**Kick-off: hand-operated LED follow spot for small theatres**

Rental firms and houses of 200 to 600 seats are replacing discharge follow spots. They want an LED one that one person can carry, set up and run. We plan 1,500 a year at a factory cost of 800 euros or less.

**Light, at a 20 m throw**
- Round, sharp-edged spot, adjustable from 0.5 m (a face) to 3.5 m (a small group).
- 2,000 lux at the centre of a 3 m spot.
- At least four colours, plus at least two corrections to match warmer or cooler stage light.
- Brightness, colour and spot size adjustable both at the head and from a DMX-512 desk, through 3-pin XLR in and out. Edge sharpness is set at the head only.

**Handling**
- The operator stands behind it in the dark. Tilt at least 40 degrees up and down, with no more than 25 N at the hand. It stays where it is left.
- It bolts to our customers' stands: one M12 bolt, seat 30 mm across. The mount must carry ten times the head's weight, and the head needs a point for a separate safety bond.
- At most 650 mm long and 320 mm wide over everything. The head is at most 210 mm high without its mount. Total mass at most 17 kg.

**Supply and surroundings**
- 100 to 240 V mains, 500 W at most.
- Whole shows in a 40 C lighting gallery, indoors and dusty.
- IP20: no 12 mm finger may reach live parts.

**Means**

We have sheet-metal, machining, coating, assembly and electrical test departments. Regular suppliers cover castings, forgings, extrusions, spinnings, springs, stampings, plastics, rubber, optics, motors, cable and circuit boards. Nothing is decided about the construction; propose what suits the volume.

## Design

**From a 30 mm hole to a spot at 20 m**

Half a metre at 20 m is 1.4 degrees and 3.5 m is 10 degrees. A sharp edge means imaging a lit opening, so I need a gate, an iris in it and lenses ahead of it.

One fixed lens of f 171 with a 30 mm gate would give 10 degrees, and the iris could do the rest. But an iris only throws light away. Two lenses, f 220 and f 300, change the combined focal length from about 195 mm with the front lens forward to about 138 mm with it back. That is a 3.1 m or a 4.3 m spot, and the same light is up to twice as dense in the smaller one. I take two lenses, 90 and 130 mm across.

The desk must control spot size, so the iris gets a stepper. Zoom and focus stay manual: two more motors with screws would work, but the memo doesn't ask for them and the cost aim speaks against them.

The iris has twelve leaves. Each turns on a pin 28 mm from the axis and is driven by a ring pin at 38 mm. A crank of 8.5 mm on a 64 mm lever turns the ring 7.6 degrees, which turns each leaf 27.5 degrees. That moves the centre of its 15 mm inner edge by 2 x 28 x sin 13.75° = 13.3 mm and leaves an opening of 3.4 mm, or 1.0 degree. The leaves are 0.08 mm spring-hard 301: even twelve on top of each other take 0.96 of the 1.5 mm chamber. I estimate up to 400 N mm of friction at the ring. Of its 130 N mm the motor gives some 85 in motion, which becomes at least 85 x 64 / 8.5 = 640, in mid-swing.

For colour, one wheel with nine windows would need a pitch radius near 54 mm and would reach 127 mm from the beam. The height limit leaves 105 upward, and the tilt hardware leaves about 118 sideways. Two overlapping wheels of 61 mm radius reach only 98 mm sideways, inside side panels at 99.8. They also let any of five colours combine with any of three corrections. Both are laser-cut aluminium discs with dichroic glass.

The source is a 300 W module with an 11 mm emitter behind an aspheric condenser.

**Getting rid of 290 W without leaking light**

The LED takes 39 V x 7.5 A = 290 W. The whole shell, about 0.45 m², sheds only some 90 W at 20 K above the room, so passive cooling is out. A fan blowing out of the back would heat the operator and take the space of the controls. I therefore send the air upward: an 80 mm fan below the fins and one above, both blowing up. Fins of 102 mm, two decks and two 25 mm fans fit a 186 mm shell. A copper block and five 8 mm heat pipes carry the heat back to the fins.

The LED plate, the supply plate and the fan decks nearly close the shell, so little air runs back round the fins. The top has no vents ahead of the LED plate. Wheels and iris get their own 40 mm fan through a black duct, which is also the light trap.

**A head that stays where it is left**

The head comes to about 11.4 kg by estimate. Where the power supply goes decides the balance. Hung behind the rear plate, its 0.9 kg would sit some 400 mm further back and shift the centre of mass 32 mm, to about 42 mm behind the pivot: 4.7 N m. I lay a slim fanless unit on the left panel beside the lenses, and the offset is 5 to 10 mm, at most 1.1 N m.

Each tilt knob presses the yoke arm on a leather washer through two disc springs. Turned home it locks. Eased a quarter turn, the springs still give about 420 N a side, an estimated 3.9 to 5.2 N m together: enough to hold the head, light enough to steer. A needle bearing under the knob stops tilting from turning it.

The yoke is 6 mm S235. Ten times the head's weight is 1,120 N, or 560 N an arm. At the edge of the 30 mm stand seat the lever is 100 mm, so 56 N m / 336 mm³ = 167 MPa, against a yield of 235. Across the 13 mm bolt hole only 258 mm³ is left, which makes 217 MPa: too near the yield for an estimated weight. Its long arms would foul a press brake, so a U-die raises both at once, and the pivot holes are drilled afterwards to stay in line.

The lenses slide on two 8 mm rods at the right side, next to their knobs. The push acts 36 mm from the rods, and with friction of 0.2 a bush must be longer than 2 x 0.2 x 36 = 14 mm to avoid jamming; mine are 24. With the rods on the far side the same sum gives 78 mm. A wave washer keeps about 22 N on an eased knob. On two faces that holds 2 x 0.2 x 22 = 9 N, against some 5 N from the heavier lens and its carrier at full tilt, so a tilted lens doesn't slide down.

**Four corners and flat sheet**

A die-cast housing would need a tool over half a metre long for 1,500 a year. A folded box needs separate threads at every corner. I choose one extruded 6063 corner section, used four times. It carries the screw ports for the end plates, a ledge for the covers and a groove for the side panels, with walls near 2 mm.

Everything between is flat work: 1.2 mm DC01 panels and control box, laser-cut and bent; turret-punched covers with vent slots of one width; 2 mm cross plates and carriers with clinch nuts for most threads. Plates that carry heat are 5052 aluminium.

Bushes, rods, hubs, pivot discs and the iris base are turned. Leaves and lens clips are blanked. The handle and caps are injection-moulded with draft, and the knobs are pressed in phenolic over bolt heads. Optics, LED, motors, fans, power supply, heat pipes, connectors and fasteners are bought, and I design to their standard faces.

**Going together**

The light engine builds up on the LED plate: sink, LED and condenser, then fan decks, supply plate and dimmer board. The motor plate with its wheels follows on spacers, then the gate plate with iris and rods; a countersink in the crank finds the motor shaft. The lens carriers slide on. Side panels and front plate follow, and the four profiles slide on from behind. The wired rear plate with the control box closes the end. Covers, lens knobs and yoke come last.

**Check against the memo**

- Spot size: met by calculation, 0.35 to 4.3 m. With all the leaf pins' play one way I estimate 0.42 m. The lens knobs meet after 145 mm of combined travel, so by estimate the last 7 to 13 mm of the zoom slot can't be focused. The sharp edge isn't shown: the blur and colour fringe of two simple lenses have to be traced, and a colour-corrected lens drawn in if they are too wide.
- 2,000 lux: missed. I estimate 1,250. Making it up with LED power alone would break the 500 W limit. The spot needs 2,000 / 1,250 = 1.6 times the light, so an LED module that is brighter for its watts and a condenser to match have to be worked out, at a higher cost and perhaps with larger lenses. The model still has the 300 W module and the present condenser and lenses. Before release, either these are drawn in or the buyer accepts 1,250 lux. With the front lens back, the 125 mm front opening can also trim some outer light.
- Colours and corrections: met, five and three. A dark bar crosses the beam between windows.
- Control: met. Six keys and three faders at the head, DMX in and out. The desk changes the spot size by the iris alone, within the zoom set by hand. There is no display, so the DMX address is set from a desk that can use RDM. The iris never shuts fully; blackout is by dimming.
- Tilt: met, 49.5 degrees each way, where the shell meets the yoke.
- Hand force: to be tested; (5.2 + 1.1) N m / 0.29 m = 22 N at worst.
- Staying put: to be tested; 3.9 N m of drag against 1.1.
- Ten times the weight: not shown yet. The yoke comes within 8% of yield at its bolt hole, so its foot must get thicker or a backing plate before release. Yoke, studs, pivots and panels are then to be load-tested.
- Stand bolt and bond: met, a 13 mm hole and an M8 eye on the rear plate; the eye's hold in a fall is to be tested.
- Size: met, 582 x 286 mm, and 190 high over the cover screws.
- Mass: met by estimate, at most 14.8 kg; to be weighed.
- Mains: met by estimate, about 360 W, with a 100 to 240 V supply.
- 40 C room: to be tested. With the iris shut, the air round the power supply comes to about 65 C by estimate, which is its limit at this load. This is the first thing to measure. As no margin is left, a stronger gate fan or vents beside the supply have to be worked out before release; the model has neither.
- Dust: open. The fans draw in unfiltered air, so either a filter that leaves enough flow or a cleaning interval for fins, lenses and iris must be settled.
- IP20: met as drawn. Vents and lens slots are 8 mm wide, and the supply's terminals lie over 200 mm behind the front opening.
- Cost: not costed. Suppliers' prices and our own hours are still to be added up against the 800 euros, with the brighter LED module and its condenser included. One corner section, flat sheet and hand-moved lenses serve it.

design.py (build123d, millimetres) builds the pieces and their assembly, and ends with product, the parts list, where each made piece names the folder of its shop programs. Its other words: bodies: what moves as one, the first standing still; joins: how the copies of a body hold; joints: a tree, each at 0 in the pose drawn; stops: copies that meet at the end of a range; loops: pins that close a linkage; cables: drawn only; order: each copy with the way it comes from, and how far; show: about six seconds of the product at work; stands: false if it is held, hung or bolted down; mounted: what a wall, door or bench holds; along: threaded on before the wire is fixed; yearly: how many are made in a year; spec: the ratings, loads, sizes and flows of such a product. Part 1 of 2:

FILE: design.py
"""LED follow spot, 300 W. The beam runs along +x; right and left are the operator's, who stands behind."""
from math import acos, asin, atan2, cos, degrees, hypot, radians, sin, tan

from build123d import *


CUT = Mode.SUBTRACT
STAND = (Align.CENTER, Align.CENTER, Align.MIN)
HANG = (Align.CENTER, Align.CENTER, Align.MAX)
CLEAR = {3: 3.4, 4: 4.5, 5: 5.5, 6: 6.6, 8: 8.5}  # clearance holes
CLINCH = {3: (4.2, 6.3, 1.5), 4: (5.4, 7.9, 2), 6: (8.7, 11, 4)}  # self-clinching nuts: hole, body, height


def polar(r, angle):
    return r * cos(radians(angle)), r * sin(radians(angle))


def four(x, y):
    return [(a * x, b * y) for a in (-1, 1) for b in (-1, 1)]


# Shell
axis_z = 182  # beam above the yoke's foot
shell_l, half_h, corner_r, wall = 510, 93, 55, 2.2
half_w = 110
plate_t, skin_t = 2, 1.2  # plates and brackets; panels, covers and control box
end_x, skin_l = shell_l / 2, shell_l - 0.8
ribs, rib_step, rib_bands, rib_r, rib_h = 11, 3.15, (3.2, 47.3), 1.4, 0.7  # steps and bands in degrees round the corner
ports = [(104, 44), (56, 87)]
port_core, port_boss, port_thread = 4.2, 4, 17
end_holes = [p for port in ports for p in four(*port)]
band_z, recess_z, recess_y, lip_z = 33, 26, 101, 39
panel_y = recess_y - skin_t
cover_y, cover_z, ledge_w, ledge_t = 52, 92, 11, 4  # the main fans come out between the ledges
cover_holes = [(x, y) for y in (-46, 46) for x in (-210, -70, 70, 210)]
foot_holes = [(-121.5, -26), (-121.5, 26)]
front_opening = 125
side_screw_x = (-224, -74)
slot_w = 8
vent_w, vent_l, vent_web = 8, 36, 3
vent_pitch = vent_w + vent_web
sink_vents = (-191, 11)  # middle and rows, all behind the LED plate
pad_x, pad_top, pad_r, pad_h, pad_vent_l, pad_rows = -83.5, 52, 6, 3, 20, 3  # raised intake of the gate fan

# Yoke and knobs
pivot_x = -23.5
disc_d, disc_t, disc_edge, friction_d, friction_t, pivot_pitch = 42, 10, 0.4, 38, 1, 14
block_w, block_l, block_t = 20, 44, 10
yoke_bend, yoke_foot, yoke_top, yoke_rise = 9, 56, 36, 15
yoke_t = 6  # it bears ten times the head's weight
yoke_y = recess_y + disc_t + friction_t
stand_hole = 13  # M12 bolt of a lighting stand or hook clamp
knob_r, knob_h, knob_neck, knob_flutes, stud_seat = 18, 20, 7, 48, 10
washer_t, wave_t = 1.6, 0.25  # under a lens knob: nylon washer and wave washer
thrust_t, spring_t = 4, 0.6  # under a tilt knob: bearing and two disc springs in series, which give 1.4 of travel
tilt_turns, lens_turns = 10, 10  # until a knob comes off
foot_drop = axis_z - yoke_t
tilt_max = degrees(acos(half_h / hypot(foot_drop, yoke_foot / 2)) - atan2(yoke_foot / 2, foot_drop))

# Control box; its sizes lie in the middle of the sheet
box_top, box_deep, box_face, box_slope, box_flange_z = 65.5, 24, 120, 15, 81.5
box_w = 138
box_studs = four(45, 74)
fader_x, fader_y, fader_travel, fader_set = (16, 34, 52), 2, 45, (2, 2, 0)
fader_legs = [(4.2, 25.1), (4.2, -25.1), (-4.2, 23.9), (-4.2, -23.9)]
keys = [(x, fader_y + y) for y in (22, 0, -22) for x in (-48, -24)]
key_d, key_travel = 14, 0.3
cap_l, cap_w, cap_h = 20, 10, 8.5
board_w, board_l, board_y, board_t, board_gap = 126, 95, 4.5, 1.6, 10
board_holes = [(x, board_y + y) for x, y in four(58, 42.5)] + [(-5, fader_y)]
handle_l, handle_w, handle_h, handle_pitch, handle_foot, handle_back = 134, 26, 36, 58.5, 14.5, 14.3
bar_w, bar_t, bar_holes = 12, 6, [(-25, 0), (25, 0)]
main_plugs = {"colour": (-45, 45), "correction": (-29, 45), "iris": (-13, 45), "12 V": (3, 43), "upper fan": (19, 45), "lower fan": (31, 45), "gate fan": (43, 45),
              "colour home": (-44, -36), "correction home": (-30, -36), "dimmer": (-17, -36), "DMX": (44, -36)}  # on the board's back

# Rear plate, as (y, z)
xlr_at, xlr_hole, xlr_screws = [(-84, -9.5), (-84, -39.5)], 22.5, [(9.9, 9.9), (-9.9, -9.9)]  # 3-pin XLR cut-out
inlet_at, inlet_hole, inlet_screws = (84, -16), 24, [(9.5, 12), (-9.5, -12)]  # D-size cut-out of a locking inlet
female_pins, male_pins = (270, 90, 180), (90, 270, 180)  # XLR pins 1 (ground), 2 (data -), 3 (data +), in degrees from the latch, seen from outside
inlet_pins, contact_r = (90, 210, 330), 4
switch_at, fuse_at, earth_at, eye_at, box_loom = (84, 14), (84, -44), (78, -72), (84, 48), (52, 38)
box_window, grommet_d, small_grommet_d, latch_r, latch_travel = (78, 116), 16, 12, 11.4, 1
switch_hole = (13.2, 19.9)  # 21 x 15 rocker in a coated panel over 2 thick

# Light engine; x of rear faces, places as (y, z)
frame_w, frame_h, frame_r, ear_back, ear_w = 176, 164, 45, 8, 30
wall_gap, wall_w, tongue_w = 1, 198, 80  # the plates round the sink close the shell against air and light
supply_x, motor_x = (x + ear_back for x in side_screw_x)
rear_spacer, front_spacer, spacers = 45, 32, [(0, 76), (-76, -49), (76, -49)]
led_x, gate_x = motor_x - rear_spacer - plate_t, motor_x + plate_t + front_spacer
loom, supply_loom, tie_holes = (72, 40), (87, -35), [(52, 24), (62, 16)]
lead_windows, lead_window = [(-80.5, -29), (80.5, -29)], (22, 46)  # room for the receptacles and leads behind the sockets
supply_size, supply_mid, supply_holes = (232, 81, 31), 134, four(100, 16)  # it lies on the left panel beside the lenses, and so balances the head
dimmer_size, dimmer_at, dimmer_holes, dimmer_gap = (100, 52), (-12, 50), four(46, 22), 6
thermal_pad_size, thermal_pad_at = (50, 40, 4.5), (3, 0)  # under the dimmer's coil, diode, switch and shunts, clear of its leads
dimmer_plugs = {"54 V": (-33, -19), "LED": (-33, 19), "pulses": (32, -20), "cut-out": (20, -20)}
deck_z, deck_w, deck_flange_w, deck_holes, deck_loom = 55, 206, 188, four(52, 64), (-25, 72)
fan_x, fan_size, fan_t, fan_holes = -167, 80, 25, four(35.75, 35.75)  # 80 mm fan
sink_size, sink_holes = (64, 88, 10), four(26, 38)
led_size, emitter_d, led_holes, cutout_at = (40, 62, 2), 11, four(15, 27), (26.5, 27)
pipe_d, pipe_span, pipe_leg, pipe_sunk, solder_gap = 8, 44, 90, 2, 0.1
pipes = [(7 * (-1) ** k, 9.5 * k) for k in range(-2, 3)]
pipe_holes = [(y + s * pipe_span, z) for y, z in pipes for s in (-1, 1)]
fin_x, fin_w, fin_h, fin_t, fin_pitch, fin_count, collar_d = -209, 124, 102, 0.4, 2, 32, 7.9
holder_d, holder_t, holder_gap, holder_holes = 66, 3, 10, [polar(46, a) for a in (90, 210, 330)]
condenser_d, condenser_sag, condenser_axes, condenser_clips = 40, 16, (19.3, 30.6), (90, 210, 330)  # an ellipsoid, f 24
motor_size, motor_l, motor_holes, shaft_d, shaft_l, shaft_flat = 42, 25, four(15.5, 15.5), 5, 20, 2  # NEMA 17
gate_fan_at, gate_fan_size, gate_fan_t, gate_fan_holes = (0, -56), 40, 10, [(-16, -16), (16, -16)]
duct_w, duct_l, duct_top, duct_foot, duct_holes, duct_loom, duct_grommet_d = 48, 34, -34, -93, [(-14, -27), (14, -27)], (-21, -47), 8
scoop_w, scoop_l, scoop_root, scoop_angle = 44, 26, -10, 30

# Filter wheels: colour, correction
wheel_angles, wheel_x, wheel_places, magnet_angles, sensor_gaps = (28, 152), (-54, -49), (6, 4), (30, -30), (5, 10)
wheel_pitch, wheel_r, wheel_t, window_d, filter_d, filter_t, magnet_r = 42, 61, 1.5, 32, 35, 1.1, 55
hub_d, hub_l, hub_spigot, hub_holes = 22, 7, 8, [(0, -7.5), (0, 7.5)]
sleeve_d, sleeve_l = 7, [x - hub_l - motor_x for x in wheel_x]  # a sleeve on the motor's bearing ring sets each wheel along its shaft
sensor_size, sensor_holes, sensor_leads = (30, 14), [(-11, 0), (11, 0)], (0, 4)

# Iris and its drive
gate_d, leaves, leaf_t, leaf_w, leaf_arc = 30, 12, 0.08, 9, 120
leaf_lean, leaf_lift = 1.2, 0.55  # woven: each leaf slopes from over its four neighbours on one side to under the four on the other
pin_d, pin_hole, pin_l, pin_room, pivot_r, drive_r = 2.5, 2.48, 10, 8.5, 28, 38
iris_d, iris_bore, iris_floor, chamber_d, chamber_h, seat_d, seat_h = 100, 34, 7, 86, 1.5, 88, 2.4
iris_h, iris_cover_t = iris_floor + chamber_h + seat_h, 1
iris_holes = [polar(47, a) for a in (60, 180, 300)]
lever_r, lever_w, link_l, link_t, shoulder_l = 64, 10, 48, 1.5, 1.7
crank_r, crank_swing, crank_w, crank_t, crank_set, crank_lead = 8.5, 60, 12, 8, 5, 6.5
ring_swing = 2 * degrees(asin(crank_r * sin(radians(crank_swing / 2)) / lever_r))
ring_z = iris_floor + chamber_h + (seat_h - plate_t) / 2

# Lenses: focus, zoom
knob_x, strokes = (52, 233), ((0, 51), (-107, 0))
lens_d, lens_f, lens_rim, lens_land = (90, 130), (220, 300), 4, 3
knob_ahead, lens_clips = 16, (60, 180, 300)
rods, rod_d, rod_tip, rod_end, rod_edge, rod_thread = [(-80, -38), (-80, 38)], 8, 6, 3, 0.3, 11
rod_l = end_x - gate_x - rod_end
bush_d, bush_collar, bush_back, bush_front, bush_neck, bush_bore, clip_groove = 14, 18, 11, 13, 2.3, 8.1, (12, 1.35)
clip_t, clip_w, clip_hole = 0.6, 10, 7

# Ways that a piece's z can point
UP, DOWN, FORE, RIGHT = Rot(), Rot(180, 0, 0), Location(Plane.YZ), Location(Plane.XZ)
AFT, LEFT = Rot(0, 0, 180) * FORE, Rot(0, 0, 180) * RIGHT
FLIP = Rot(0, 180, 0)


def at(x, y=0, z=0, way=FORE):
    """A place in the head, measured from the beam's axis."""
    return Pos(x, y, axis_z + z) * way


def shifted(place, points):
    return [(place[0] + x, place[1] + y) for x, y in points]


def turned(angle, points):
    return [tuple(Vector(p).rotate(Axis.Z, angle))[:2] for p in points]


# The sloped face of the control box: its corners as (x, z) from the rear plate, and its outer side
box_b = Vector(-box_deep, box_top)
box_c = box_b + Vector(polar(box_face, -90 - box_slope))
box_a, box_d = Vector(-skin_t / 2, box_top), Vector(-skin_t / 2, box_c.Y + (box_c.X + skin_t / 2) * tan(radians(box_slope)))
BOX_FACE = Pos((box_b.X + box_c.X) / 2, 0, (box_b.Y + box_c.Y) / 2) * Rot(0, box_slope, 0) * AFT * Pos(0, 0, skin_t / 2)
BOX_FLOOR = BOX_FACE * Pos(0, -(box_face + skin_t) / 2, -handle_back) * Rot(90, 0, 0)

# On the motor plate: the wheels' axes, their sensors and the iris motor
WHEELS = [Rot(0, 0, a) * Pos(wheel_pitch, 0) for a in wheel_angles]
SENSORS = [w * Rot(0, 0, a) * Pos(magnet_r, 0) * Rot(0, 0, 90) for w, a in zip(WHEELS, magnet_angles)]
lever_angle, crank_angle = -90 - ring_swing / 2, -90 - crank_swing / 2  # seen from behind, iris open
lever_pin = Vector(polar(lever_r, lever_angle))
crank_axis = lever_pin - Vector(link_l, 0) - Vector(polar(crank_r, crank_angle))
MOTORS = [*WHEELS, Pos(-crank_axis.X, crank_axis.Y) * Rot(0, 0, 90)]


def circles(d, places, mode=Mode.ADD):
    with Locations(*places):
        Circle(d / 2, mode=mode)


def holes(d, places):
    circles(d, places, CUT)


def bent(plane, points, t, width, radius=None):
    """Sheet bent along a middle line; the inside radius is one thickness, unless it is given."""
    with BuildPart() as sheet:
        with BuildSketch(plane):
            with BuildLine():
                FilletPolyline(*points, radius=(radius or t) + t / 2)
            trace(line_width=t)
        extrude(amount=width / 2, both=True)
    return sheet.part


def turn(*profile):
    """A solid of revolution about z, from (r, z) corners."""
    with BuildPart() as solid:
        with BuildSketch(Plane.XZ):
            Polygon(*profile, align=None)
        revolve(axis=Axis.Z)
    return solid.part


def make_washer(bore, d, t):
    with BuildPart() as washer:
        Cylinder(d / 2, t, align=STAND)
        Hole(bore / 2)
    return washer.part


# ---- Shell
def profile_section():
    cy, cz = half_w - corner_r, half_h - corner_r
    lip_y = panel_y + skin_t / 2 + band_z - recess_z
    with BuildSketch() as section:
        RectangleRounded(2 * half_w, 2 * half_h, corner_r)
        for start in rib_bands:
            SlotArc(CenterArc((cy, cz), corner_r, start, ribs * rib_step, mode=Mode.PRIVATE), 2 * rib_h, mode=CUT)
            with Locations((cy, cz)), PolarLocations(corner_r - rib_r, ribs, start + rib_step / 2, ribs * rib_step):
                Circle(rib_r)
        RectangleRounded(2 * (half_w - wall), 2 * (half_h - wall), corner_r - wall, mode=CUT)
        with Locations((cover_y, band_z)):
            Rectangle(half_w, half_h, align=Align.MIN, mode=Mode.INTERSECT)
        with Locations((cover_y - ledge_w, cover_z - skin_t)):  # ledge for the cover
            Rectangle(ledge_w + 4, ledge_t, align=(Align.MIN, Align.MAX))
        with Locations((lip_y, band_z + 2)):  # jaws round the side panel's lip
            Rectangle(5, 8, align=(Align.CENTER, Align.MIN))
        with Locations((lip_y, lip_z)):
            Rectangle(skin_t + 0.5, 10, align=(Align.CENTER, Align.MAX), mode=CUT)
        for port, way in zip(ports, (187, 270)):  # open screw ports
            with Locations(Pos(*port) * Rot(0, 0, way)):
                Circle(port_boss)
                Rectangle(4.6, 2 * port_boss, align=(Align.MAX, Align.CENTER))
                Circle(port_core / 2, mode=CUT)
                Rectangle(6, port_core / 2, align=(Align.MIN, Align.CENTER), mode=CUT)
    return section.sketch


def make_profile():
    with BuildPart() as profile:
        with BuildSketch(Plane.YZ):
            add(profile_section())
        extrude(amount=end_x, both=True)
        with Locations(*[Pos(s * end_x, *port) * way for port in ports for s, way in ((1, FORE), (-1, AFT))]):
            Cylinder(2.5, port_thread, align=HANG, mode=CUT)
        with Locations(*[(x, y, half_h) for x, y in cover_holes if y > 0]):
            Cylinder(2, 8, align=HANG, mode=CUT)
    return profile.part


def side_panel(hand, slots=(), screws=()):
    """The end plates clamp it lengthwise."""
    low, high = skin_t / 2, skin_t / 2 + band_z - recess_z
    half = [(recess_z, low), (band_z, high), (lip_z - 0.4, high)]
    with BuildPart() as panel:
        add(bent(Plane.YZ, [(-y, z) for y, z in half[::-1]] + half, skin_t, shell_l))
        with BuildSketch():
            circles(CLEAR[4], [*[(hand * x, 0) for x in side_screw_x], *screws])
            with Locations((hand * pivot_x, 0)):
                Circle(CLEAR[8] / 2)
                with GridLocations(0, 2 * pivot_pitch, 1, 2):
                    Circle(CLEAR[4] / 2)
            for x, (back, ahead) in slots:  # their ends stop the M6 studs
                with Locations((x + (back + ahead) / 2, 0)):
                    SlotOverall(ahead - back + 6, slot_w)
        extrude(amount=skin_t, mode=CUT)
    return panel.part


def make_right_panel():
    return side_panel(1, slots=zip(knob_x, strokes))


def make_left_panel():
    return side_panel(-1, screws=shifted((-supply_mid, 0), supply_holes))


def vents(x, rows, length, mode=Mode.ADD):
    with Locations((x, 0)), GridLocations(vent_pitch, length + vent_web, rows, 2):
        SlotOverall(length, vent_w, rotation=90, mode=mode)


def make_top_cover():
    with BuildPart() as sheet:
        with BuildSketch():
            Rectangle(skin_l, 2 * cover_y - 0.6)
            holes(CLEAR[4], cover_holes)
            vents(*sink_vents, vent_l, CUT)
        extrude(amount=skin_t)
    return sheet.part


def make_bottom_cover():
    with BuildPart() as sheet:
        add(make_top_cover())
        with Locations(*foot_holes):
            Hole(CLEAR[5] / 2)
        for z, mode in ((skin_t, Mode.ADD), (0, CUT)):
            with BuildSketch(Pos(pad_x, 0, z)):
                RectangleRounded(pad_top + 2 * pad_h, pad_top + 2 * pad_h, pad_r + pad_h)
            extrude(amount=pad_h, taper=45, mode=mode)
        with BuildSketch(Plane.XY.offset(pad_h)):
            vents(pad_x, pad_rows, pad_vent_l)
        extrude(amount=skin_t, mode=CUT)
    return sheet.part


def end_outline():
    RectangleRounded(2 * half_w, 2 * half_h, corner_r)
    with PolarLocations(0, 2):
        Polygon((recess_y, recess_z), (recess_y, -recess_z), (half_w, -band_z), (half_w, band_z), align=None, mode=CUT)
    holes(CLEAR[5], end_holes)


def make_front_plate():
    with BuildPart() as plate:
        with BuildSketch():
            end_outline()
            Circle(front_opening / 2, mode=CUT)
            holes(rod_tip + 0.5, rods)
        extrude(amount=plate_t)
    return plate.part


socket_screws = [p for place in xlr_at for p in shifted(place, xlr_screws)] + shifted(inlet_at, inlet_screws)


def make_rear_plate():
    with BuildPart() as plate:
        with BuildSketch():
            end_outline()
            holes(xlr_hole, xlr_at)
            holes(inlet_hole, [inlet_at])
            RectangleRounded(*box_window, 8, mode=CUT)
            holes(CLEAR[3], socket_screws)
            holes(12.4, [fuse_at])
            holes(CLEAR[8], [eye_at])
            holes(grommet_d, [box_loom])
            holes(CLEAR[4], [*box_studs, earth_at])
            with Locations(switch_at):
                Rectangle(*switch_hole, mode=CUT)
        extrude(amount=plate_t)
    return plate.part


# ---- Yoke, pivots and knobs
def make_yoke():
    y, z, bend_z = yoke_y + yoke_t / 2, yoke_t / 2 - axis_z, yoke_bend + yoke_t - axis_z
    half = [(yoke_foot / 2, -axis_z), (yoke_foot / 2, bend_z), (yoke_top / 2, yoke_rise)]
    with BuildPart() as yoke:
        add(bent(Plane.YZ, [(-y, yoke_top), (-y, z), (y, z), (y, yoke_top)], yoke_t, yoke_foot, yoke_bend))
        with BuildSketch(Plane.XZ):
            Polygon(*half, *[(-a, b) for a, b in half[::-1]], align=None)
            with Locations((0, yoke_rise)):
                Circle(yoke_top / 2)
            Circle(4.2, mode=CUT)
        extrude(amount=2 * y, both=True, mode=Mode.INTERSECT)
        Hole(stand_hole / 2)
    return yoke.part


def make_pivot_disc():
    with BuildPart() as disc:
        Cylinder(disc_d / 2, disc_t, align=STAND)
        chamfer(disc.edges().filter_by(GeomType.CIRCLE), disc_edge)
        Hole(CLEAR[8] / 2)
        with GridLocations(0, 2 * pivot_pitch, 1, 2):
            Hole(2)
    return disc.part


def make_friction_washer():
    return make_washer(22, friction_d, friction_t)


def make_pivot_block():
    with BuildPart() as block:
        Box(block_w, block_l, block_t, align=HANG)
        Hole(4)
        with GridLocations(0, 2 * pivot_pitch, 1, 2):
            Hole(CLEAR[4] / 2)
    return block.part


def knob(stud):
    with BuildPart() as grip:
        with BuildSketch(Plane.XZ):
            with BuildLine():
                Polyline((0, knob_h - 2), (0, 0), (8.3, 0), (10.3, knob_h - 3), (14.4, knob_h - 3), (14.8, knob_neck),
                         (knob_r, knob_neck), (knob_r - 0.2, knob_h - 2.4), (knob_r - 1.4, knob_h - 1.2),
                         (knob_r - 2.2, knob_h - 1.2), (knob_r - 3, knob_h), (9.5, knob_h), (8.5, knob_h - 1))
                TangentArc((0, knob_h - 2), (8.5, knob_h - 1), tangent=(1, 0))  # dished middle
            make_face()
        revolve(axis=Axis.Z)
        with Locations((0, 0, knob_neck)), PolarLocations(knob_r + 0.1, knob_flutes):
            Cone(0.7, 0.95, knob_h - knob_neck, align=STAND, mode=CUT)
        with Locations((0, 0, stud_seat)):
            add(stud, mode=CUT)
    return grip.part


def make_tilt_stud():
    return make_hex_bolt(8, 45, 13, 5.3)


def make_lens_stud():
    return make_hex_bolt(6, 25, 10, 4)


def make_tilt_knob():
    return knob(make_tilt_stud())


def make_lens_knob():
    return knob(make_lens_stud())


# ---- Control box
def make_control_box():
    t, side = skin_t, (box_w - skin_t) / 2
    top, bottom = [(box_a.X, box_flange_z), box_a], [box_d, (box_d.X, -box_flange_z)]
    with BuildPart() as box:
        with BuildSketch(Plane.XZ.offset(side), Plane.XZ.offset(-side)):
            Polygon(box_a, box_b, box_c, box_d, align=None)
            offset(amount=t / 2, kind=Kind.INTERSECTION)
        extrude(amount=t / 2, both=True)
        split(bisect_by=Plane(BOX_FACE).offset(-2.5 * t), keep=Keep.BOTTOM)
        with Locations(BOX_FACE):
            add(bent(Plane.XZ, [(-side, -3 * t), (-side, -t / 2), (side, -t / 2), (side, -3 * t)], t, box_face - 5))
        add(bent(Plane.XZ, [*top, box_b, box_c, *bottom], t, box_w - 4 * t))
        for points in ([*top, box_b + Vector(3, 0)], [box_c + Vector(polar(3, -box_slope)), *bottom]):
            add(bent(Plane.XZ, points, t, box_w - 2 * t - 1))  # top and floor close up to the sides
        with BuildSketch(BOX_FACE):
            circles(key_d + 0.8, keys)
            circles(4.2, board_holes)
            with Locations(*[(x, fader_y) for x in fader_x]):
                SlotOverall(fader_travel + 8, 2.4, rotation=90)
        with BuildSketch(BOX_FLOOR):
            circles(CLEAR[6], [(-handle_pitch, 0), (handle_pitch, 0)])
            circles(CLEAR[4], bar_holes)
        with BuildSketch(Plane.YZ), Locations(*box_studs):
            Circle(2)
        extrude(amount=-t, mode=CUT)
    return box.part


def handle_arch():
    """The opening for the fingers."""
    with BuildPart() as arch:
        with BuildSketch(Plane.XZ) as side:
            Trapezoid(2 * handle_pitch - 19, handle_h - 9, 86, align=(Align.CENTER, Align.MIN))
            fillet(side.vertices().group_by(Axis.Y)[-1], 8)
        extrude(amount=2 * handle_w, both=True)
    return arch.part

def make_handle():
    with BuildPart() as handle:
        with BuildSketch():
            RectangleRounded(handle_l, handle_w, 2.5)
        extrude(amount=handle_h, taper=2)
        with BuildSketch(Plane.XZ) as side:
            Trapezoid(handle_l, handle_h, 86, align=(Align.CENTER, Align.MIN))
            fillet(side.vertices().group_by(Axis.Y)[-1], 12)
        extrude(amount=handle_w, both=True, mode=Mode.INTERSECT)
        add(handle_arch(), mode=CUT)
        with BuildSketch(Plane.XY.offset(handle_foot)), GridLocations(2 * (handle_pitch + 4), 0, 2, 1):
            RectangleRounded(24.5, 17.5, 2)  # open pockets for the screw heads
        extrude(amount=handle_h, taper=-1, mode=CUT)
        with BuildSketch():  # hollow grip
            RectangleRounded(2 * handle_pitch - 22, handle_w - 6, 2)
        extrude(amount=handle_h - 3, taper=2, mode=CUT)
        with BuildSketch(), GridLocations(2 * handle_pitch - 1, 0, 2, 1):  # ribbed feet
            RectangleRounded(12, 7.2, 1.5)
            with GridLocations(0, 16.2, 1, 2):
                RectangleRounded(12, 4, 1.5)
        extrude(amount=handle_foot - 3.5, taper=1, mode=CUT)
        with GridLocations(2 * handle_pitch, 0, 2, 1):
            Cylinder(CLEAR[6] / 2, handle_foot, align=STAND, mode=CUT)
    return handle.part

def make_backing_bar():
    with BuildPart() as bar:
        Box(handle_l - 2, bar_w, bar_t, align=HANG)
        with GridLocations(2 * handle_pitch, 0, 2, 1):
            Hole(3)
        with Locations(*bar_holes):
            Hole(2)
    return bar.part


def make_fader_cap():
    dish_r = 20
    with BuildPart() as cap:
        with BuildSketch():
            RectangleRounded(cap_w, cap_l, 1.2)
        extrude(amount=cap_h, taper=3)
        with BuildSketch(Plane.YZ), Locations((0, cap_h - 2 + dish_r)):  # ribbed hollow for the finger
            Circle(dish_r)
            with PolarLocations(dish_r - 0.5, 7, -111, 42, endpoint=True):
                Circle(0.8)
        extrude(amount=cap_w, both=True, mode=CUT)
        with BuildSketch():
            RectangleRounded(cap_w - 3, cap_l - 3, 0.8)
            RectangleRounded(3.6, 6.4, 0.8, mode=CUT)
        extrude(amount=cap_h - 3.7, taper=2, mode=CUT)
        Box(1.25, 3.8, 4.5, align=STAND, mode=CUT)  # the teeth of the fader's 1.2 x 4 lever bite into its ends
    return cap.part


def make_key_cap():  # its skirt keeps it behind the panel
    r = key_d / 2
    with BuildPart() as cap:
        add(turn((1.5, 0), (3.9, 0), (4, 6), (r - 1.6, 6), (r - 1.5, 1.5), (r - 0.35, 1.5), (r - 0.3, 0), (r + 1.2, 0), (r + 1.1, 2.9), (r, 2.9),
                 (r - 0.15, 7.2), (r - 0.65, 7.7), (0, 7.7), (0, 6), (1.4, 6)))
        Box(4.1, 4.1, 2, align=STAND, mode=CUT)
        with PolarLocations(2.2, 4):  # ribs that crush on the key's 3.8 square stem
            Cylinder(0.4, 2, align=STAND)
    return cap.part


def board(size, places, middle=(0, 0)):
    with BuildPart() as bare:
        with BuildSketch():
            with Locations(middle):
                RectangleRounded(*size, 2)
            holes(3.2, places)
        extrude(amount=board_t)
    return bare.part


def make_main_board():
    with BuildPart() as main:
        add(board((board_w, board_l), board_holes, (0, board_y)))
        with Locations(*keys), GridLocations(0, 9, 1, 2):  # the keys' pegs
            Hole(1)
        with Locations(*[p for x in fader_x for p in shifted((x, fader_y), fader_legs)]):
            Hole(0.85)
        with Locations(main_plugs["12 V"]), GridLocations(3.96, 0, 2, 1):
            Hole(0.85)
    return main.part


def make_dimmer_board():
    return board(dimmer_size, dimmer_holes)


def make_sensor_board():
    return board(sensor_size, sensor_holes)


# ---- Light engine
def frame_outline():
    RectangleRounded(frame_w, frame_h, frame_r)


def loom_frame():
    """A frame with a lug that leads the supply's wires past the colour wheel."""
    frame_outline()
    circles(grommet_d + 8, [supply_loom])
    holes(grommet_d, [supply_loom])


def wall_outline():
    """Fills the shell, with notches for the profiles' ledges and ports."""
    inset, notch_w = wall + wall_gap, ports[1][0] + port_boss + wall_gap - tongue_w / 2
    RectangleRounded(2 * (half_w - inset), 2 * (half_h - inset), corner_r - inset)
    Rectangle(wall_w, 2 * half_h, mode=Mode.INTERSECT)
    with Locations(*four((tongue_w + notch_w) / 2, half_h)):
        Rectangle(notch_w, 2 * half_h - frame_h, mode=CUT)


def ears():
    """The two ears of a cross plate, which the side panels are screwed to."""
    y = panel_y - plate_t / 2
    add(bent(Plane.XZ, [(-y, -ear_back - 6), (-y, plate_t / 2), (y, plate_t / 2), (y, -ear_back - 6)], plate_t, ear_w))
    with Locations(Pos(0, 0, -ear_back) * FORE):
        Hole(1.4)


def make_supply_plate():
    """The sink's rear wall; it carries the LED's current supply, the dimmer board."""
    with BuildPart() as plate:
        with BuildSketch():
            wall_outline()
            with GridLocations(wall_w, 0, 2, 1):  # reliefs round the ears
                RectangleRounded(10, ear_w + 2 * plate_t, 1, mode=CUT)
            with Locations(((vent_l + vent_web) / 2, cover_z - 2)):  # stands in a vent of the top cover, which so fits one way only
                RectangleRounded(8, 5, 1)
        extrude(amount=plate_t)
        ears()
        with BuildSketch():
            circles(CLEAR[4], deck_holes)
            circles(4.2, shifted(dimmer_at, dimmer_holes))
            circles(grommet_d, [loom])
            with Locations(*lead_windows):
                RectangleRounded(*lead_window, 5)
        extrude(amount=plate_t, mode=CUT)
    return plate.part


def make_led_plate():
    foot_y, screw_z = plate_t / 2 + skin_t - cover_z, foot_holes[0][0] - led_x
    with BuildPart() as plate:
        with BuildSketch():
            wall_outline()
            with Locations((0, -frame_h / 2)):
                Rectangle(tongue_w, frame_h, align=(Align.CENTER, Align.MAX), mode=CUT)
            RectangleRounded(sink_size[0] + 2, led_size[1] + 2, 2, mode=CUT)
            holes(CLEAR[4], deck_holes + sink_holes + spacers + tie_holes)
            holes(4.2, holder_holes)
            holes(grommet_d, [loom, supply_loom])
        extrude(amount=plate_t)
        add(bent(Plane.YZ, [(-frame_h / 2, plate_t / 2), (foot_y, plate_t / 2), (foot_y, screw_z - 7)], plate_t, tongue_w))
        with Locations(*[Pos(y, foot_y, screw_z) * RIGHT for _, y in foot_holes]):
            Cylinder(CLINCH[4][0] / 2, plate_t, mode=CUT)
    return plate.part


def make_fan_deck():
    """It reaches from wall to wall of the shell, so that no air returns round its fan."""
    back, front = supply_x + 1.5 * plate_t - fan_x, led_x - plate_t / 2 - fan_x
    with BuildPart() as deck:
        add(bent(Plane.XZ, [(back, 16), (back, plate_t / 2), (front, plate_t / 2), (front, 16)], plate_t, deck_flange_w))
        with Locations(((back + front) / 2, 0)):
            Box(front - back - 4 * plate_t, deck_w, plate_t, align=STAND)
        with BuildSketch():
            Circle(fan_size / 2 - 2)
            with Locations((fin_x - fan_x, 0)):  # open over the fins only
                Rectangle((fin_count - 1) * fin_pitch, fan_size, align=(Align.MIN, Align.CENTER), mode=Mode.INTERSECT)
            circles(CLINCH[4][0], fan_holes)
            circles(small_grommet_d, [deck_loom])
        extrude(amount=plate_t, mode=CUT)
        with Locations(*[Pos(0, y, z - deck_z) * FORE for y, z in deck_holes if z > 0]):
            Hole(CLINCH[4][0] / 2)
    return deck.part


def make_sink_block():
    with BuildPart() as block:
        Box(*sink_size, align=STAND)
        with BuildSketch(Plane.YZ), Locations(*[(z, 0) for _, z in pipes]):
            SlotCenterToCenter(2 * pipe_sunk, pipe_d + solder_gap, rotation=90)
        extrude(amount=sink_size[0], both=True, mode=CUT)
        with Locations(*sink_holes):
            Hole(2)
        with Locations(*led_holes, cutout_at):
            Hole(1.5)
    return block.part


def make_fin_stack():
    length = (fin_count - 1) * fin_pitch + fin_t
    with BuildPart() as stack:
        with Locations(*[(0, 0, k * fin_pitch) for k in range(fin_count)]):
            Box(fin_w, fin_h, fin_t, align=STAND)
        with BuildSketch():
            with GridLocations(fin_w - fin_t, 0, 2, 1):  # zipped flanges
                Rectangle(fin_t, fin_h)
            circles(collar_d + 2 * fin_t, pipe_holes)  # collars
        extrude(amount=length)
        with Locations(*pipe_holes):
            Hole(collar_d / 2)
    return stack.part


def clip_holes(hole, d, angles):
    holes(hole, [polar(d / 2 + clip_hole, a) for a in angles])


def make_condenser_holder():
    with BuildPart() as holder:
        with BuildSketch():
            Circle(holder_d / 2)
            for x, y in holder_holes:
                SlotCenterPoint((x / 2, y / 2), (x, y), 12)
            Circle(condenser_d / 2 - lens_land, mode=CUT)
            holes(CLEAR[3], holder_holes)
            clip_holes(3, condenser_d, condenser_clips)
        extrude(amount=holder_t)
    return holder.part


def make_lens_clip():
    web, top = clip_t / 2 + 0.2, lens_rim + clip_t / 2
    with BuildPart() as clip:
        add(bent(Plane.XZ, [(0.2 - lens_land, top), (web, top), (web, clip_t / 2), (clip_hole + 5, clip_t / 2)], clip_t, clip_w))
        with Locations((clip_hole, 0)):
            Hole(CLEAR[3] / 2)
    return clip.part


def make_motor_plate():
    with BuildPart() as plate:
        with BuildSketch():
            loom_frame()
            with Locations((0, duct_foot)):  # closes the gate duct
                Rectangle(duct_w, -duct_foot, align=(Align.CENTER, Align.MIN))
        extrude(amount=plate_t)
        ears()
        with BuildSketch():
            Circle(gate_d / 2 + 5)
            circles(CLEAR[4], spacers)
            circles(3, duct_holes)
            with Locations(*MOTORS):
                Circle(11.25)
                circles(CLEAR[3], motor_holes)
            with Locations(*SENSORS):
                circles(small_grommet_d, [sensor_leads])
                circles(4.2, sensor_holes)
            with Locations(gate_fan_at):
                Circle(gate_fan_size / 2 - 1.5)
                circles(CLEAR[3], gate_fan_holes)
        extrude(amount=plate_t, mode=CUT)
    return plate.part


def make_gate_duct():
    """A black hood from the bottom cover's intake to the gate fan: it lets only fresh air in, and no light out."""
    t, side, back, top, roof = skin_t, (duct_w - skin_t) / 2, skin_t / 2 - duct_l, duct_top - 2.5 * skin_t, duct_top - skin_t / 2
    with BuildPart() as duct:
        with Locations((0, (top + duct_foot) / 2)):
            add(bent(Plane.XZ, [(-side, -0.3), (-side, back), (side, back), (side, -0.3)], t, top - duct_foot))
        add(bent(Plane.YZ, [(top, back), (roof, back), (roof, -t / 2), (duct_holes[0][1] + 5, -t / 2)], t, duct_w - 5 * t))
        with BuildSketch(Plane.YZ.offset(side), Plane.YZ.offset(-side)), Locations((top, -0.3)):  # the sides close up to the roof
            Rectangle(2.5 * t, duct_l - 4, align=(Align.MIN, Align.MAX))
        extrude(amount=t / 2, both=True)
        with Locations((0, roof, -duct_l / 2)):
            Box(duct_w - 2 * t - 1, t, duct_l - 7)
        with Locations(*duct_holes):
            Cylinder(CLEAR[3] / 2, t, align=HANG, mode=CUT)
        with Locations(Pos(-side, *duct_loom[::-1]) * FORE):
            Cylinder(duct_grommet_d / 2, t, mode=CUT)
    return duct.part


def make_gate_scoop():
    """Turns the gate fan's air up over the wheels and the iris leaves."""
    root = Vector(scoop_root, skin_t / 2)
    with BuildPart() as scoop:
        add(bent(Plane.YZ, [(-scoop_w / 2, skin_t / 2), root, root + Vector(polar(scoop_l, scoop_angle))], skin_t, scoop_w))
        with Locations(*gate_fan_holes):
            Hole(CLEAR[3] / 2)
    return scoop.part


def filter_places(k):
    """The windows of a wheel; the first, which stays open, lies in the beam."""
    return [polar(wheel_pitch, 180 + 360 * n / wheel_places[k]) for n in range(wheel_places[k])]


def wheel(k):
    with BuildPart() as disc:
        with BuildSketch():
            Circle(wheel_r)
            Circle(hub_spigot / 2 + 0.15, mode=CUT)
            holes(window_d, filter_places(k))
            holes(CLEAR[3], hub_holes)
            holes(4.3, [polar(magnet_r, magnet_angles[k])])
        extrude(amount=wheel_t)
    return disc.part


def make_colour_wheel():
    return wheel(0)


def make_correction_wheel():
    return wheel(1)


def make_hub():
    with BuildPart() as hub:
        Cylinder(hub_d / 2, hub_l, align=HANG)
        Cylinder(hub_spigot / 2, wheel_t, align=STAND)
        Hole(shaft_d / 2)
        with Locations(*hub_holes):
            Hole(1.5)
        with Locations(Pos(0, 0, -hub_l / 2) * FORE):
            Cylinder(1.5, hub_d, align=STAND, mode=CUT)
    return hub.part


# ---- Iris
def make_gate_plate():
    with BuildPart() as plate:
        with BuildSketch():
            loom_frame()
            Circle(gate_d / 2 + 5, mode=CUT)
            holes(CLEAR[4], spacers + rods)
            holes(CLEAR[3], [(-x, y) for x, y in turned(lever_angle, iris_holes)])
        extrude(amount=plate_t)
    return plate.part


def make_iris_base():
    seat_z = iris_floor + chamber_h
    with BuildPart() as base:
        add(turn((iris_bore / 2, 0), (iris_d / 2, 0), (iris_d / 2, iris_h), (seat_d / 2, iris_h), (seat_d / 2, seat_z),
                 (chamber_d / 2, seat_z), (chamber_d / 2, iris_floor), (iris_bore / 2, iris_floor)))
        with PolarLocations(pivot_r, leaves):
            Hole(pin_hole / 2)
        with PolarLocations(drive_r, leaves, ring_swing / 2):  # room for the drive pins' tips
            Hole(pin_room / 2)
        with Locations(*iris_holes):
            Hole(1.5)
        with Locations((0, 0, seat_z)), PolarLocations(0, 2, 0, ring_swing, endpoint=True):  # gap whose ends stop the lever
            Box(iris_d, lever_w, seat_h, align=(Align.MIN, Align.CENTER, Align.MIN), mode=CUT)
    return base.part


def make_iris_leaf():
    mid_r, slot_end = (gate_d + leaf_w) / 2, drive_r + 1.1
    with BuildPart() as leaf:
        with BuildSketch() as outline:
            SlotArc(CenterArc((0, 0), mid_r, 0, leaf_arc, mode=Mode.PRIVATE), leaf_w)
            SlotCenterPoint(((mid_r + slot_end) / 2, 0), (slot_end, 0), 6)
            fillet(outline.vertices().filter_by(lambda v: mid_r + 2 < v.X < pivot_r), 2)
            holes(pin_d + 0.1, [(pivot_r, 0)])
            SlotCenterPoint((drive_r + 0.5, 0), (slot_end, 0), pin_d + 0.1, mode=CUT)
        extrude(amount=leaf_t)
    return leaf.part


def make_iris_ring():
    with BuildPart() as ring:
        with BuildSketch():
            Circle(seat_d / 2 - 0.1)
            SlotCenterPoint((lever_r / 2, 0), (lever_r, 0), lever_w)
            Circle(iris_bore / 2 + 1, mode=CUT)
            holes(pin_hole, PolarLocations(drive_r, leaves).local_locations)
            holes(7, PolarLocations(pivot_r, leaves, -ring_swing / 2).local_locations)  # the pivot pins reach in here, so no leaf can slip off
            holes(3, [(lever_r, 0)])
        extrude(amount=plate_t)
    return ring.part


def make_iris_cover():
    """Keeps the ring in its seat, and with the gate plate shuts in all the pins."""
    with BuildPart() as ring:
        add(make_washer(iris_bore + 10, iris_d + 2, iris_cover_t))
        with Locations(*iris_holes):
            Hole(CLEAR[3] / 2)
    return ring.part


def make_link():
    with BuildPart() as link:
        with BuildSketch():
            SlotCenterToCenter(link_l, 9)
            holes(4, [(-link_l / 2, 0), (link_l / 2, 0)])
        extrude(amount=link_t)
    return link.part


def make_crank():
    with BuildPart() as crank:
        with Locations((crank_r / 2, 0)):
            Box(crank_r + crank_w, crank_w, crank_t, align=STAND)
        with Locations((0, 0, crank_t)):  # the cone finds the motor's shaft as the gate plate goes on
            CounterSinkHole(shaft_d / 2, crank_lead / 2, counter_sink_angle=90)
        with Locations((crank_r, 0)):
            Hole(1.5)
        with Locations(Pos(0, 0, crank_set) * LEFT):
            Cylinder(1.5, crank_w, align=STAND, mode=CUT)
    return crank.part


# ---- Lens slides
def carrier(d):
    y = washer_t + plate_t / 2 - panel_y
    with BuildPart() as plate:
        with BuildSketch():
            frame_outline()  # it also stops stray light
            with Locations((rods[0][0] + 18, 0)):
                RectangleRounded(60, 2 * rods[1][1] + 24, 12)
            with Locations((panel_y - supply_size[2] / 2, 0)):  # passes the power supply
                RectangleRounded(supply_size[2] + 4, supply_size[1] + 4, 2, mode=CUT)
            Circle(d / 2 - lens_land + 0.3, mode=CUT)
            holes(bush_d + 0.3, rods)
            clip_holes(CLINCH[3][0], d, lens_clips)
        extrude(amount=plate_t)
        add(bent(Plane.XZ, [(-frame_w / 2, plate_t / 2), (y, plate_t / 2), (y, knob_ahead + 11)], plate_t, 28))
        with Locations(Pos(y, 0, knob_ahead) * FORE):
            Cylinder(CLINCH[6][0] / 2, plate_t, mode=CUT)
    return plate.part


def make_focus_carrier():
    return carrier(lens_d[0])


def make_zoom_carrier():
    return carrier(lens_d[1])


def make_bush():
    r, groove_r, groove_z = bush_d / 2, clip_groove[0] / 2, bush_neck + clip_groove[1]
    return turn((bush_bore / 2, -bush_back), (bush_collar / 2, -bush_back), (bush_collar / 2, 0), (r, 0), (r, bush_neck), (groove_r, bush_neck),
                (groove_r, groove_z), (r, groove_z), (r, bush_front - 0.5), (r - 0.5, bush_front), (bush_bore / 2, bush_front))


def make_guide_rod():
    with BuildPart() as rod:
        Cylinder(rod_d / 2, rod_l, align=STAND)
        Cylinder(rod_tip / 2, rod_l + rod_end, align=STAND)
        chamfer(rod.edges().filter_by(GeomType.CIRCLE).filter_by(lambda e: e.radius > rod_tip / 2 + 0.1 or e.center().Z > rod_l + 1), rod_edge)
        Cylinder(2, rod_thread, align=STAND, mode=CUT)
        Cylinder(1.65, rod_thread + 3, align=STAND, mode=CUT)
    return rod.part


# ---- Bought parts
def make_pan_screw(d, length):
    head_d, head_h = {3: (5.6, 2.4), 3.5: (6.6, 2.9), 4: (8, 3.1)}[d]
    with BuildPart() as screw:
        Cylinder(head_d / 2, head_h, align=STAND)
        fillet(screw.edges().sort_by(Axis.Z)[-1], head_h / 2)
        with Locations((0, 0, head_h)), PolarLocations(0, 2, 0, 180):
            Box(d, d / 4, head_h / 2, align=HANG, mode=CUT)
        Cylinder(d / 2, length, align=HANG)
    return screw.part


def make_cap_screw(d, length):
    head_d, key = {5: (8.5, 4), 6: (10, 5)}[d]
    with BuildPart() as screw:
        Cylinder(head_d / 2, d, align=STAND)
        chamfer(screw.edges().sort_by(Axis.Z)[-1], 0.4)
        with BuildSketch(Plane.XY.offset(d)):
            RegularPolygon(key / 2, 6, major_radius=False)
        extrude(amount=-d / 2, mode=CUT)
        Cylinder(d / 2, length, align=HANG)
    return screw.part


def make_button_screw(length):
    with BuildPart() as screw:
        add(turn((0, -length), (1.5, -length), (1.5, 0), (2.85, 0), (2.85, 0.3), (2.2, 1.15), (1.3, 1.65), (0, 1.65)))
        with BuildSketch(Plane.XY.offset(1.65)):
            RegularPolygon(1, 6, major_radius=False)
        extrude(amount=-1.1, mode=CUT)
    return screw.part


def make_eye_bolt():
    with BuildPart() as eye:
        add(turn((0, -13), (4, -13), (4, 0), (10, 0), (10, 2), (7, 6), (0, 6)))
        with Locations((0, 0, 18)):
            Torus(14, 3.9, rotation=(0, 90, 0))
    return eye.part


def make_hex_bolt(d, length, flats, head_h):
    with BuildPart() as bolt:
        with BuildSketch():
            RegularPolygon(flats / 2, 6, major_radius=False)
        extrude(amount=head_h)
        Cylinder(d / 2, length, align=HANG)
    return bolt.part


def make_nut(d, flats, h):
    with BuildPart() as nut:
        with BuildSketch():
            RegularPolygon(flats / 2, 6, major_radius=False)
            Circle(d / 2, mode=CUT)
        extrude(amount=h)
    return nut.part


def make_lock_nut(d, flats, nut_h, h):
    with BuildPart() as nut:
        add(make_nut(d, flats, nut_h))
        add(make_washer(d, flats - 0.8, h))
    return nut.part


def make_clinch_nut(d):
    hole, body, h = CLINCH[d]
    return turn((d / 2, -0.9), (hole / 2, -0.9), (hole / 2, 0), (body / 2, 0), (body / 2, h), (d / 2, h))


def make_spacer(length):
    with BuildPart() as spacer:
        add(make_hex_bolt(4, 8, 7, length))
        with Locations((0, 0, length)):
            Hole(2, 10)
    return spacer.part


def make_pin(d, length, align=STAND):
    with BuildPart() as pin:
        Cylinder(d / 2, length, align=align)
    return pin.part


def make_e_clip():
    with BuildPart() as clip:
        add(make_washer(clip_groove[0], 23, 1.3))
        Box(12, 10.1, 3, align=(Align.MIN, Align.CENTER, Align.CENTER), mode=CUT)
    return clip.part


def make_lens(d, sag):
    """Plano-convex, with a flat rim."""
    r = d / 2
    with BuildPart() as lens:
        with BuildSketch(Plane.XZ):
            with BuildLine():
                Polyline((0, lens_rim + sag), (0, 0), (r - 0.5, 0), (r, 0.5), (r, lens_rim - 0.5), (r - 0.5, lens_rim), (r - lens_land, lens_rim))
                TangentArc((0, lens_rim + sag), (r - lens_land, lens_rim), tangent=(1, 0))
            make_face()
        revolve(axis=Axis.Z)
    return lens.part


def make_condenser():
    with BuildPart() as lens:
        with BuildSketch(Plane.XZ):
            with Locations((0, lens_rim + condenser_sag - condenser_axes[1])):
                Ellipse(*condenser_axes)
            Rectangle(condenser_d, condenser_d, align=Align.MIN, mode=Mode.INTERSECT)
            Rectangle(condenser_d / 2, lens_rim, align=Align.MIN)
        revolve(axis=Axis.Z)
        chamfer(lens.edges().filter_by(GeomType.CIRCLE).group_by(SortBy.RADIUS)[-1], 0.5)
    return lens.part


def lens_sag(k):
    curve_r = 0.52 * lens_f[k]  # crown glass
    return curve_r - (curve_r**2 - (lens_d[k] / 2 - lens_land) ** 2) ** 0.5

def make_heat_pipe():
    with BuildPart() as pipe:
        with BuildLine(Plane.XZ):
            FilletPolyline((-pipe_span, -pipe_leg), (-pipe_span, 0), (pipe_span, 0), (pipe_span, -pipe_leg), radius=3 * pipe_d)
        with BuildSketch(Pos(-pipe_span, 0, -pipe_leg)):
            Circle(pipe_d / 2)
        sweep()
    return pipe.part


def make_fan(size, t, places, hole_d):
    """It blows toward -z, out past its struts."""
    with BuildPart() as fan:
        with BuildSketch():
            RectangleRounded(size, size, 3)
            Circle(size / 2 - 2, mode=CUT)
            Circle(size / 5)
            holes(hole_d, places)
        extrude(amount=t)
        with PolarLocations(0, 2, 0, 180):
            Box(size - 2, 2, 1.5, align=STAND)
        with Locations((0, 0, t / 2)), PolarLocations(0.32 * size, 7):
            Box(0.28 * size, size / 5, 1, rotation=(35, 0, 0))
    return fan.part

def make_motor():
    with BuildPart() as motor:
        Box(motor_size, motor_size, motor_l, align=HANG)
        chamfer(motor.edges().filter_by(Axis.Z), 4)
        Cylinder(11, 2, align=STAND)
        with Locations((motor_size / 2 + 2, 0, 5 - motor_l)):  # plug
            Box(4, 14, 7)
        with Locations(*motor_holes):
            Hole(1.5, 5)
        Cylinder(shaft_d / 2 + 0.02, 20, mode=CUT)
        with Locations((0, 0, -1.05)):
            Cylinder(sleeve_d / 2 + 1, 4, align=STAND, mode=CUT)
    return motor.part


def make_motor_shaft():
    with BuildPart() as shaft:
        with Locations((0, 0, shaft_l)):
            Cylinder(shaft_d / 2 - 0.015, shaft_l + 9.95, align=HANG)
        Cylinder(sleeve_d / 2 + 0.25, 1, align=HANG)  # inner ring of the front bearing
        with Locations((shaft_flat + 1, 0, shaft_l)):
            Box(2, shaft_d, 15, align=HANG, mode=CUT)
    return shaft.part


def make_supply():
    w, h, t = supply_size
    with BuildPart() as supply:
        Box(w, h, t, align=HANG)
        with Locations(*supply_holes):
            Hole(2, 6)
        with Locations((w / 2, -22, -t / 2)), GridLocations(0, 9, 1, 3):  # mains terminals
            Box(6, 7, 7)
        with Locations((w / 2, 18, -t / 2)), GridLocations(0, 9, 1, 4):  # 54 V and 12 V terminals
            Box(6, 7, 7)
    return supply.part


def make_led():
    with BuildPart() as led:
        Box(*led_size, align=STAND)
        Cylinder(emitter_d / 2, led_size[2] + 1.5, align=STAND)
        with GridLocations(32, 0, 2, 1):  # solder pads
            Box(4, 8, led_size[2] + 0.5, align=STAND)
        with Locations(*led_holes):
            Hole(CLEAR[3] / 2)
    return led.part


def make_thermal_pad():
    """Soft silicone, drawn free: the dimmer board squeezes it against the supply plate, which the main fans cool."""
    with BuildPart() as pad:
        Box(*thermal_pad_size, align=STAND)
    return pad.part


def make_cutout():
    with BuildPart() as cutout:
        Box(10, 7, 1.3, align=STAND)
        with Locations((0, -10)):
            Box(10, 13, 4.5, align=STAND)
        with Locations((0, -19, 2.5)), GridLocations(5, 0, 2, 1):
            Box(1, 6, 0.6)
        Hole(CLEAR[3] / 2)
    return cutout.part


def make_socket(hole, screws, pins, male):
    """A panel socket with three contacts: XLR or locking mains inlet."""
    r = hole / 2 - 0.2
    with BuildPart() as socket:
        with BuildSketch():
            Circle(r + 1.6)
            with Locations(*[(-x, y) for x, y in screws]):
                Circle(3.4)
                Circle(CLEAR[3] / 2, mode=CUT)
        extrude(amount=2)
        Cylinder(r, 22, align=HANG)
        Cylinder(r - 1.5, 28, mode=CUT)
        places = [polar(contact_r, a) for a in pins]
        with Locations((0, 0, -28)), Locations(*places):
            Cylinder(1.2, 26 if male else 8, align=STAND)
        if not male:
            Cylinder(r - 3.2, 15, align=HANG)
            with Locations(*places):
                Hole(1.25, 12)
            with Locations((latch_r, 0)):
                Box(0.8, 3, 2, align=STAND, mode=CUT)
    return socket.part


def make_latch():  # its spring and hook inside the socket aren't drawn
    with BuildPart() as latch:
        Box(2, 8, 1.6, align=STAND)
        fillet(latch.edges().group_by(Axis.Z)[-1].filter_by(Axis.X), 1)
        Box(0.7, 2.9, 2, align=HANG)
    return latch.part


def make_switch():
    with BuildPart() as switch:
        Box(19, 12.7, 11, align=HANG)
        Box(21, 15, 2, align=STAND)
        with BuildSketch(Plane.XZ):
            Polygon((-8.3, 2), (8.3, 2), (8.3, 5), (-8.3, 3), align=None)
        extrude(amount=5, both=True)
        with GridLocations(7, 0, 2, 1):
            Box(0.8, 4.8, 17, align=HANG)
    return switch.part


def make_fuse_holder():
    with BuildPart() as holder:
        add(turn((0, -30), (1.5, -30), (1.5, -25), (5, -25), (5, -11), (6, -11), (6, 0), (7.5, 0), (7.5, 2.5), (5.5, 2.5), (5.5, 7), (0, 7)))
        with Locations((0, 5.2, -21)):
            Box(3, 0.8, 10)
    return holder.part


def make_earth_tag():
    with BuildPart() as tag:
        with BuildSketch():
            SlotCenterPoint((5, 0), (10, 0), 8)
            Circle(2.15, mode=CUT)
        extrude(amount=0.8)
    return tag.part


def make_grommet(d, t=plate_t):
    r = d / 2
    return turn((r - 2, -2), (r + 2, -2), (r + 2, 0), (r, 0), (r, t), (r + 2, t), (r + 2, t + 2), (r - 2, t + 2))


def make_fader():
    with BuildPart() as fader:
        Box(9, fader_travel + 15, 6.5, align=STAND)
        with Locations((0, 0, 3.5)):
            Box(6, fader_travel + 10, 3, mode=CUT)
            Box(1.6, fader_travel + 6, 3, align=STAND, mode=CUT)
    return fader.part


def make_fader_lever():
    with BuildPart() as lever, Locations((0, 0, 3.5)):
        Box(5.9, 10, 2.9)
        Box(1.2, 4, 12.5, align=STAND)
        with Locations(*[(0, y, z) for y in (-2, 2) for z in (9, 10, 11)]):  # teeth
            Box(1.2, 0.6, 0.6, rotation=(45, 0, 0), mode=CUT)
    return lever.part


def make_key():
    with BuildPart() as key:
        Box(12, 12, 3.5, align=STAND)
        with Locations((0, 0, 1)):
            Box(7, 7, 1.2 + key_travel, align=STAND, mode=CUT)
            Box(3.9, 3.9, 3, align=STAND, mode=CUT)
    return key.part


def make_key_stem():
    with BuildPart() as stem, Locations((0, 0, 1 + key_travel)):
        Box(6.9, 6.9, 1.2, align=STAND)
        Box(3.8, 3.8, 6, align=STAND)
    return stem.part


# ---- Places
def on(place, points, z=0):
    return [place * Pos(x, y, z) for x, y in points]


def clips(place, d, angles):
    return [place * Rot(0, 0, a) * Pos(d / 2, 0) for a in angles]


rear_x = -end_x - plate_t
BOX = at(rear_x, way=UP)
PANEL, HANDLE = BOX * BOX_FACE, BOX * BOX_FLOOR
BOARD = PANEL * Pos(0, 0, -board_gap)  # its face toward the keys
FADERS = on(BOARD, [(x, fader_y) for x in fader_x])
LEVERS = [f * Pos(0, lift - fader_travel / 2) for f, lift in zip(FADERS, fader_set)]
PIVOTS = [at(pivot_x, way=way) for way in (RIGHT, LEFT)]
TILT_KNOBS = [p * Pos(0, 0, yoke_y + yoke_t + 2 * spring_t + thrust_t) for p in PIVOTS]
LENS_KNOBS = [at(x, -recess_y - washer_t - wave_t, way=RIGHT) for x in knob_x]
CARRIERS = [at(x - knob_ahead) for x in knob_x]
COVERS = [at(0, way=way) * Pos(0, 0, cover_z - skin_t) for way in (UP, DOWN)]
DECKS = [at(fan_x, way=way) * Pos(0, 0, deck_z) for way in (UP, DOWN)]
FANS = [DECKS[0] * Pos(0, 0, plate_t + fan_t) * FLIP, DECKS[1] * Pos(0, 0, plate_t)]  # both blow upward: in at the bottom, through the fins, out at the top
DECK_FLANGES = [Pos(x - fan_x, y, z - deck_z) * way for x, way in ((supply_x + 2 * plate_t, FORE), (led_x - plate_t, AFT)) for y, z in deck_holes if z > 0]
SINK, HOLDER, MOTOR_PLATE = at(led_x - sink_size[2]), at(led_x + holder_gap), at(motor_x)
SUPPLY, GATE_FAN = at(supply_mid, panel_y, way=LEFT), at(motor_x, *gate_fan_at)
DIMMER = at(supply_x + plate_t - dimmer_gap, *dimmer_at, AFT)
DISCS = [at(x) * w for x, w in zip(wheel_x, WHEELS)]
SENSOR_BOARDS = [MOTOR_PLATE * s * Pos(0, 0, gap) for s, gap in zip(SENSORS, sensor_gaps)]
SHAFTS = [MOTOR_PLATE * m * Rot(0, 0, a) for m, a in zip(MOTORS, (0, 0, -crank_angle))]
TAGS = [at(-end_x + x, *earth_at) * Rot(0, 0, a) for x, a in ((4, 150), (8, 180))]  # the inlet's earth has a tag and a nut of its own
LATCH = at(rear_x, *xlr_at[0], AFT) * Pos(latch_r, 0, 2 + latch_travel)
GATE = at(gate_x, way=AFT)
IRIS = GATE * Rot(0, 0, lever_angle)
LEAVES = [IRIS * Rot(0, 0, 360 * k / leaves) for k in range(leaves)]
LEAN = Pos(0, 0, iris_floor + leaf_lift) * Rot(0, 0, -360 / leaves) * Rot(0, -leaf_lean, 0) * Rot(0, 0, 360 / leaves)
CRANK = GATE * Pos(crank_axis.X, crank_axis.Y, ring_z + plate_t + shoulder_l) * Rot(0, 0, crank_angle)
LINK = GATE * Pos(lever_pin.X - link_l / 2, lever_pin.Y, ring_z + plate_t + (shoulder_l - link_t) / 2)
CLIPS = clips(HOLDER * Pos(0, 0, holder_t), condenser_d, condenser_clips)
CLIPS += [p for c, d in zip(CARRIERS, lens_d) for p in clips(c * DOWN, d, lens_clips)]

if __name__ == "__main__":
    profile, deck, hub, leaf, bush, rod, clip = make_profile(), make_fan_deck(), make_hub(), make_iris_leaf(), make_bush(), make_guide_rod(), make_lens_clip()
    disc, friction, block, tilt_knob, lens_knob = make_pivot_disc(), make_friction_washer(), make_pivot_block(), make_tilt_knob(), make_lens_knob()
    fader_cap, key_cap, sensor = make_fader_cap(), make_key_cap(), make_sensor_board()
    fader, lever, key, stem, motor, shaft, pipe = make_fader(), make_fader_lever(), make_key(), make_key_stem(), make_motor(), make_motor_shaft(), make_heat_pipe()
    m3x6, m3x8, m3x16, tapping = (make_pan_screw(*s) for s in ((3, 6), (3, 8), (3, 16), (3.5, 6.5)))
    m4x6, m4x8, m4x16, m4x20, m4x30 = (make_pan_screw(4, length) for length in (6, 8, 16, 20, 30))
    m5x16, m6x25, nut, e_clip, grommet = make_cap_screw(5, 16), make_cap_screw(6, 25), make_nut(4, 7, 3.2), make_e_clip(), make_grommet(grommet_d)
    standoff = {h: make_washer(3, 4.2, h) for h in (5, dimmer_gap, 10)}
    pin, glass, fan = make_pin(pin_d, pin_l), make_pin(filter_d, filter_t, HANG), make_fan(fan_size, fan_t, fan_holes, 4.3)
